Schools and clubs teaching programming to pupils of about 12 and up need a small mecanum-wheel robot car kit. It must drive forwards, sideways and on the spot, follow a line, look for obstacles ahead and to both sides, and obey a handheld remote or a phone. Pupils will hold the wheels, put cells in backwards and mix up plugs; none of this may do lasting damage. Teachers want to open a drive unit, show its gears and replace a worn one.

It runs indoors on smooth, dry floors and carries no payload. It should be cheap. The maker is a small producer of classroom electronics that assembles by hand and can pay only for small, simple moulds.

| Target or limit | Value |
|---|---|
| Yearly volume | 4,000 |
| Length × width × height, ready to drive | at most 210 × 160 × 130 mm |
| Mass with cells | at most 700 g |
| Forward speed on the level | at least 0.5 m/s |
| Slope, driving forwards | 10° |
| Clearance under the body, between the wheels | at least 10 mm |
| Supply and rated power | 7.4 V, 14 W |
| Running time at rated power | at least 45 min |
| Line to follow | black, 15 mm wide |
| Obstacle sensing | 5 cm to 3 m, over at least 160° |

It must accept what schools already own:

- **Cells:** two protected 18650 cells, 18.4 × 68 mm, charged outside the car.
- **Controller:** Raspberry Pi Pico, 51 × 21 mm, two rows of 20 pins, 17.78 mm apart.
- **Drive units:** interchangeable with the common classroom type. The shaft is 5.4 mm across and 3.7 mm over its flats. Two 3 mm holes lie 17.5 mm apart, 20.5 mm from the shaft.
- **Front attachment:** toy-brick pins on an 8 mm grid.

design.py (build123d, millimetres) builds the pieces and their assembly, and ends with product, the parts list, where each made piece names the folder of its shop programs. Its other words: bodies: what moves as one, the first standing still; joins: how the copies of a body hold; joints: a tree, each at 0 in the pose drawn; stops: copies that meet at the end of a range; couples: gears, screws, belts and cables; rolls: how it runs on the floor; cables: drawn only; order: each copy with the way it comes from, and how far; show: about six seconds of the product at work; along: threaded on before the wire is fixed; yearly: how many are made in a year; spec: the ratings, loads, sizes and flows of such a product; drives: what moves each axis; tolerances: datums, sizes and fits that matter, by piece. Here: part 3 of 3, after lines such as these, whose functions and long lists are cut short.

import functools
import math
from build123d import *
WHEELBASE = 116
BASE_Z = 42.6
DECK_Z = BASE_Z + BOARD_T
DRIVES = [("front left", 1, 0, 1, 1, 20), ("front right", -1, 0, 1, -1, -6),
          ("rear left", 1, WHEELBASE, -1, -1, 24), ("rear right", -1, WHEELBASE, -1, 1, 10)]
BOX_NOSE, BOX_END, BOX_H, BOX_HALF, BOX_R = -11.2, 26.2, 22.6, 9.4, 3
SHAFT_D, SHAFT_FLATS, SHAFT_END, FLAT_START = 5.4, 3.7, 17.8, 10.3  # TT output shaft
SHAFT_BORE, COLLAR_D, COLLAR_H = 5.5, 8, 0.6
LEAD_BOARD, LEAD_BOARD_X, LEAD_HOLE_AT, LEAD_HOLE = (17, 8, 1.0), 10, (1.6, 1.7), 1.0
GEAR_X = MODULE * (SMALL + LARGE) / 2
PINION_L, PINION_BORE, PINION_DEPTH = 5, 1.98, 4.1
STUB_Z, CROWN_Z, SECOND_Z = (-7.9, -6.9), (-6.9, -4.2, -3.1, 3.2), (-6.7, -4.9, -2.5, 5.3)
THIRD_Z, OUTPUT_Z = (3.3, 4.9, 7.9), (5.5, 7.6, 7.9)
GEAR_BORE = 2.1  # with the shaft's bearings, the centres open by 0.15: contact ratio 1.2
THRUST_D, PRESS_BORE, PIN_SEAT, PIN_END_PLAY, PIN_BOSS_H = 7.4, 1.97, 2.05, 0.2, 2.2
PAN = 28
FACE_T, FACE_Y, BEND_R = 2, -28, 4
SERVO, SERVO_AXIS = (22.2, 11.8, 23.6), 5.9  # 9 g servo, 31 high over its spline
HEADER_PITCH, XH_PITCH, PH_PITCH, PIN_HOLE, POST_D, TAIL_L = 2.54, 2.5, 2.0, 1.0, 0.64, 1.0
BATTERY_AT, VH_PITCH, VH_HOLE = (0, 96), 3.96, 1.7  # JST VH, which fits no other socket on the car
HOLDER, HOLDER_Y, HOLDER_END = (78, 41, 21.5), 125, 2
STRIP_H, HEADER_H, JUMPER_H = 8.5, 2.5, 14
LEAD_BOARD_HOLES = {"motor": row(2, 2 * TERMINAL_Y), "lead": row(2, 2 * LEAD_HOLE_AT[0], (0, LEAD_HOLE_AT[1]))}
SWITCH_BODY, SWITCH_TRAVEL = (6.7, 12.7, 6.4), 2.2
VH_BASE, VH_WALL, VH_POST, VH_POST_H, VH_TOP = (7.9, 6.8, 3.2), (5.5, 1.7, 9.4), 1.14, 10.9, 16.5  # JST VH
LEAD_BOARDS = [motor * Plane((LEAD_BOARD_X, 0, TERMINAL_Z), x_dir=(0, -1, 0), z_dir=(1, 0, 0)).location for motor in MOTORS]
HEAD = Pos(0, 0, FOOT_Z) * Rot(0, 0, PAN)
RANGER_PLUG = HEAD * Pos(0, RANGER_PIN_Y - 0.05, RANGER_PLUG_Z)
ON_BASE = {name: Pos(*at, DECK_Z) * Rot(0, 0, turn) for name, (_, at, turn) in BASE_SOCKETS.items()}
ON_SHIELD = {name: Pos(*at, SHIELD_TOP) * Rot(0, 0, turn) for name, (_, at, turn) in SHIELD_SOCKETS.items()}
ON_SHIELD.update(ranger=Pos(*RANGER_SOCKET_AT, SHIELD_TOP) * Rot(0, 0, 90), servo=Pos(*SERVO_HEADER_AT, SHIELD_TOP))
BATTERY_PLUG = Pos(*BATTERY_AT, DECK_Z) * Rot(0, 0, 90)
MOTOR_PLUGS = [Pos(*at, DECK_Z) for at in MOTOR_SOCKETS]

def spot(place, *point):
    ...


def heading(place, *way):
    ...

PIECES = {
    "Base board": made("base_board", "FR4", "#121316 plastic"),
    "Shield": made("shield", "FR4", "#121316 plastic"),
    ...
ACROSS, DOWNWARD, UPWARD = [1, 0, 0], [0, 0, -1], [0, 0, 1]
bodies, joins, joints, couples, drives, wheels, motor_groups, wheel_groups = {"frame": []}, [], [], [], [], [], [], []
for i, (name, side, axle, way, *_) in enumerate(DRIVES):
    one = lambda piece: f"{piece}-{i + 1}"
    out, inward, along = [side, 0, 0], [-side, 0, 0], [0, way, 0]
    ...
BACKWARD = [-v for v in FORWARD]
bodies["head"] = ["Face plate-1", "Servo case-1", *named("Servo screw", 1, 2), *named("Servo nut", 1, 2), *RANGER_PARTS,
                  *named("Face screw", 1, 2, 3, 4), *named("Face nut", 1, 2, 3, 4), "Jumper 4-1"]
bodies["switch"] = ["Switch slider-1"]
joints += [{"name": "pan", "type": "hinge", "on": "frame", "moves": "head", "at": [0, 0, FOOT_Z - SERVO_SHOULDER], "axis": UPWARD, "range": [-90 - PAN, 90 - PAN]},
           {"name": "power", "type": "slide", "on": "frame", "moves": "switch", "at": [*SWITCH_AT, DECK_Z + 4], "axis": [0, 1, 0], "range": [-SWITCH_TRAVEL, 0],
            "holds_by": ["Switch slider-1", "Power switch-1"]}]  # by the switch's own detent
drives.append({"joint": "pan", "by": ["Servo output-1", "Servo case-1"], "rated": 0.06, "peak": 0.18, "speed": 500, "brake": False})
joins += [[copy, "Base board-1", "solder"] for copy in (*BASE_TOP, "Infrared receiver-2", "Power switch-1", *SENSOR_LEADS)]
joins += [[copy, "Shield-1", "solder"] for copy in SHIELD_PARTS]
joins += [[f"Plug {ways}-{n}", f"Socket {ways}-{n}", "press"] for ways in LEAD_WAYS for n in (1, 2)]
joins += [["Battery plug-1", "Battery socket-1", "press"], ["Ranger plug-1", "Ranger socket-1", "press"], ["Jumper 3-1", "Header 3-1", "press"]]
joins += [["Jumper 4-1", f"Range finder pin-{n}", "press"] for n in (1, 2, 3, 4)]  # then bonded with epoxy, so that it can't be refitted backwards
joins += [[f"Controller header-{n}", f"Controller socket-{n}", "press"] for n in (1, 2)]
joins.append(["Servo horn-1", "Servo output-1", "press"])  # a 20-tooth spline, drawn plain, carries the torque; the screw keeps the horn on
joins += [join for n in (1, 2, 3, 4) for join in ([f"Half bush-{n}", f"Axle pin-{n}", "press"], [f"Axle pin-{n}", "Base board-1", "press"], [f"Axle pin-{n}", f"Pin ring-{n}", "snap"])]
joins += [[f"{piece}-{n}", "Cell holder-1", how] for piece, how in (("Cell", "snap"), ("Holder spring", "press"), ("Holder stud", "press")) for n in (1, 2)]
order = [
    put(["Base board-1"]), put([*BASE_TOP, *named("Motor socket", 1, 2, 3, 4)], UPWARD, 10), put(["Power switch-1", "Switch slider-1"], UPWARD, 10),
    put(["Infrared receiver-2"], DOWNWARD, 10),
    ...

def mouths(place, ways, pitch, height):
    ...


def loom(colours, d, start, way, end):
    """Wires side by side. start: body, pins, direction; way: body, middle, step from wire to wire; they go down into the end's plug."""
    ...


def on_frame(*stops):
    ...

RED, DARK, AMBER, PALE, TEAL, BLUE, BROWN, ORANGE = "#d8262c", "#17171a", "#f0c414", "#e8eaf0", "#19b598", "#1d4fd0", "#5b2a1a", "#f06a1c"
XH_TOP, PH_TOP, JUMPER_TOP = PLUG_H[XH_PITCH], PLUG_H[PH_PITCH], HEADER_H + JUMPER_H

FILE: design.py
# Rails
#   VBAT  two 18650 cells, 7.4 V (6 to 8.4); 1.9 A at the rated 14 W, 6.8 A for seconds with four wheels held and +5V at full load:
#         18 AWG battery lead, 10 A plug, 5 A resettable fuse, two 12 A MOSFETs back to back against reversed cells and as the main switch
#   VM    VBAT after the MOSFETs, whose gates the slide switch works (the only stop): two DRV8411 double bridges (1.65 to 11 V, 4 A peak a winding) that chop at 1.3 A,
#         PWM held to 6 V mean; a 0.6 A resettable fuse on each lead board opens when its wheel stays jammed
#   +5V   step-down converter on the base, 2 A: servo, range finder, radio, RGB LEDs, headlights, sensor emitters, comparator, Pico; the supply lead takes it to the shield
#   +3V3  regulator on the base, 0.1 A: PWM expander, pull-ups, trimmers, infrared receivers
#   the Pico's own 3.3 V, 0.1 A: the three ports; over the bus lead it wakes the bridges, so the wheels stop if that lead is pulled
# Loads and inputs
#   four wheel motors   DRV8411 outputs, commanded by the PCA9685 over the bus lead; one motor lead each, through the slot in the base
#   pan servo           Pico GP2, servo lead             range finder         Pico GP16 and GP17 (divided), ranger lead
#   three line sensors  LM339, Pico GP13 to GP15, line lead      infrared receivers, RGB chain   Pico GP10 to GP12, signal lead
#   headlights          PCA9685 outputs                  radio                Pico UART0, soldered to the shield
cables = [
    *loom([DARK, TEAL, BLUE, RED], 1.2, ("head", mouths(RANGER_PLUG, 4, HEADER_PITCH, JUMPER_H), UPWARD),
          [("head", spot(HEAD, 0, -16, 49.8), heading(HEAD, 2, 0, 0)), ("head", spot(HEAD, -1, -9, 41), heading(HEAD, 1.4, 0, 0)),
           ("head", spot(HEAD, -1, -2, 29), heading(HEAD, 1.4, 0, 0)), *on_frame(((-13, 17, 85), (1.3, 0.5, 0)), ((-18.5, 40, 86), (0.9, 0.6, 0.9)))],
          mouths(ON_SHIELD["ranger"], 4, PH_PITCH, PH_TOP)),
    *loom([BROWN, RED, ORANGE], 1.1, ("head", [spot(HEAD, x, SERVO_AXIS, FACE_T + 15) for x in (-1.2, 0, 1.2)], BACKWARD),
          on_frame(((-6, 20, 73), (1.2, 0, 0)), ((-5, 25.5, 62), (1.2, 0, 0)), ((-1, 36, 57), (1.2, 0, 0)), ((0, 58, 60.5), (1.2, 0, 0)), ((4, 82, 58), (1.2, 0, 0)),
                   ((11, 95, 66), (1.2, 0, 0)), ((12, 95, 84), (1.2, 0, 0)), ((11, 88.5, 92), (1.5, 0, 0))),
          mouths(ON_SHIELD["servo"], 3, HEADER_PITCH, JUMPER_TOP)),
    *loom([DARK, RED, AMBER, PALE], 1.4, ("frame", mouths(ON_SHIELD["bus"], 4, XH_PITCH, XH_TOP), UPWARD),
          on_frame(((41.5, 46.5, 84.5), (1, -1.4, 0.4)), ((53, 57, 72), (1.4, -1, 0)), ((45.5, 60, 61), (0.3, -2, -0.6)), ((34, 58.5, 60), (0, -2.3, 0))),
          mouths(ON_BASE["bus"], 4, XH_PITCH, XH_TOP)),
    *loom([DARK, RED, AMBER, PALE], 1.3, ("frame", mouths(ON_SHIELD["line"], 5, XH_PITCH, XH_TOP), UPWARD),
          on_frame(((-25.5, 53, 91), (0, 1.8, 0)), ((-31, 51, 101), (0, 1.3, 0.5)), ((-44, 45, 84), (-0.5, 1.3, 0)), ((-37.5, 38.5, 63), (0, 1.8, 0))),
          mouths(ON_BASE["line"], 5, XH_PITCH, XH_TOP)),
    *loom([AMBER, RED, PALE], 1.3, ("frame", mouths(ON_SHIELD["signal"], 3, XH_PITCH, XH_TOP), UPWARD),
          on_frame(((-31.5, 68, 85), (0, 1.8, 0)), ((-38, 62, 78), (0, 1.5, 0)), ((-36.5, 55.5, 64), (0, 1.8, 0))),
          mouths(ON_BASE["signal"], 3, XH_PITCH, XH_TOP)),
    *loom([RED, DARK], 1.5, ("frame", mouths(ON_BASE["supply"], 2, XH_PITCH, XH_TOP), UPWARD),
          on_frame(((19, 99.5, 64), (-1.5, 0, -1.5)), ((8, 99.5, 75), (-1.5, 0, -1.5)), ((3, 94, 86), (-1, 0, 3)), ((-5, 87, 96), (0, 2, 6)), ((-11.5, 82.5, 86), (-2, 0, 3))),
          mouths(ON_SHIELD["supply"], 2, XH_PITCH, XH_TOP)),
    *loom([RED, DARK], 2, ("frame", [[x, HOLDER_Y - HOLDER[1] / 2, DECK_Z + 6] for x in (-27, -24)], [0, -1, 0]),
          on_frame(((-22.5, 96.5, 56), (1.5, 2.4, 0)), ((-16.5, 96, 68), (0, 3, 0)), ((-7, 96, 72), (0, 3.5, 0))), mouths(BATTERY_PLUG, 2, VH_PITCH, VH_TOP))]
for (_, side, axle, way, *_), board, socket_at in zip(DRIVES, LEAD_BOARDS, MOTOR_PLUGS):
    ends = sorted((spot(board, *at, LEAD_BOARD[2]) for at in LEAD_BOARD_HOLES["lead"]), key=lambda at: at[2])
    middle, lane, flat = WHEELBASE / 2, 46.5 - way * 1.5, (0, -1.3, 0)
    cables += loom([RED, DARK], 1.1, ("frame", ends, [-side, 0, 0]),
                   on_frame(((side * 6, middle - way * 7, 33), (side * 0.8, 0, 1.6)), ((side * 3.2, middle - way * 1.6, BASE_Z), (side * 1.6, 0, 0)),
                            ((side * 4.5, middle - way * 2.5, 52), (side * 1.4, 0, 0)), ((side * 14, lane + 2, 56.5), flat), ((side * 38, lane, 56.5), flat),
                            ((socket_at.position.X - side * 4, lane - 1.5, 57.5), (side * 0.8, -1, 0))),
                   mouths(socket_at, 2, PH_PITCH, PH_TOP)[::side])

PRESSED, KEYED, RUNNING = [-0.05, 0.015], [-0.03, 0.035], [-0.06, 0.02]  # bands of the gearbox's fits: each pin stays tight, and each mesh keeps a contact ratio over 1


def bands(*features):
    return {"features": [{"at": [x, 0, round(z, 2)], "d": diameter, "size": band} for diameter, x, z, band in features]}


tolerances = {
    "Gearbox cover": bands((PRESS_BORE, GEAR_X, BOX_HALF, PRESSED), (SHAFT_BORE, 0, BOX_HALF, RUNNING)),
    "Gearbox case": bands((SHAFT_BORE, 0, BOX_HALF, RUNNING)),
    "Motor pinion": bands((PINION_BORE, 0, PINION_DEPTH / 2, KEYED)),
    **{piece: bands((PRESS_BORE, 0, BOX_HALF, PRESSED), (SHAFT_D, 0, BOX_HALF, RUNNING)) for piece in ("Output gear", "Stub shaft")},
    **{piece: bands((GEAR_BORE, 0, faces[1], RUNNING)) for piece, faces in (("Crown gear", CROWN_Z), ("Second gear", SECOND_Z), ("Third gear", THIRD_Z))}}

product = {
    "name": "Four-wheel mecanum robot car",
    "yearly": 4000,
    "pieces": PIECES,
    "bodies": bodies,
    "joins": joins,
    "joints": joints,
    "stops": [{"joint": "power", "at": at, "between": ["Switch slider-1", "Power switch-1"]} for at in (-SWITCH_TRAVEL, 0)],
    "couples": couples,
    "drives": drives,
    "rolls": {"along": [0, -1, 0], "wheels": wheels},  # the car also runs sideways and spins on the spot, with its rollers turning
    "tolerances": tolerances,
    "cables": cables,
    "order": order,
    "show": [{"move": {"roll": 150}, "seconds": 1.5}, {"move": {"pan": -90 - PAN}, "seconds": 1}, {"move": {"pan": 90 - PAN}, "seconds": 1.2},
             {"light": True, "seconds": 0.4}, {"move": {"pan": -PAN, "roll": 300}, "seconds": 1.2}, {"move": {"pan": 0, "roll": 0}, "seconds": 1.8}],
    "spec": {"size": [141, 189, 111], "grams": 560, "volts": 7.4, "watts": 14},
}
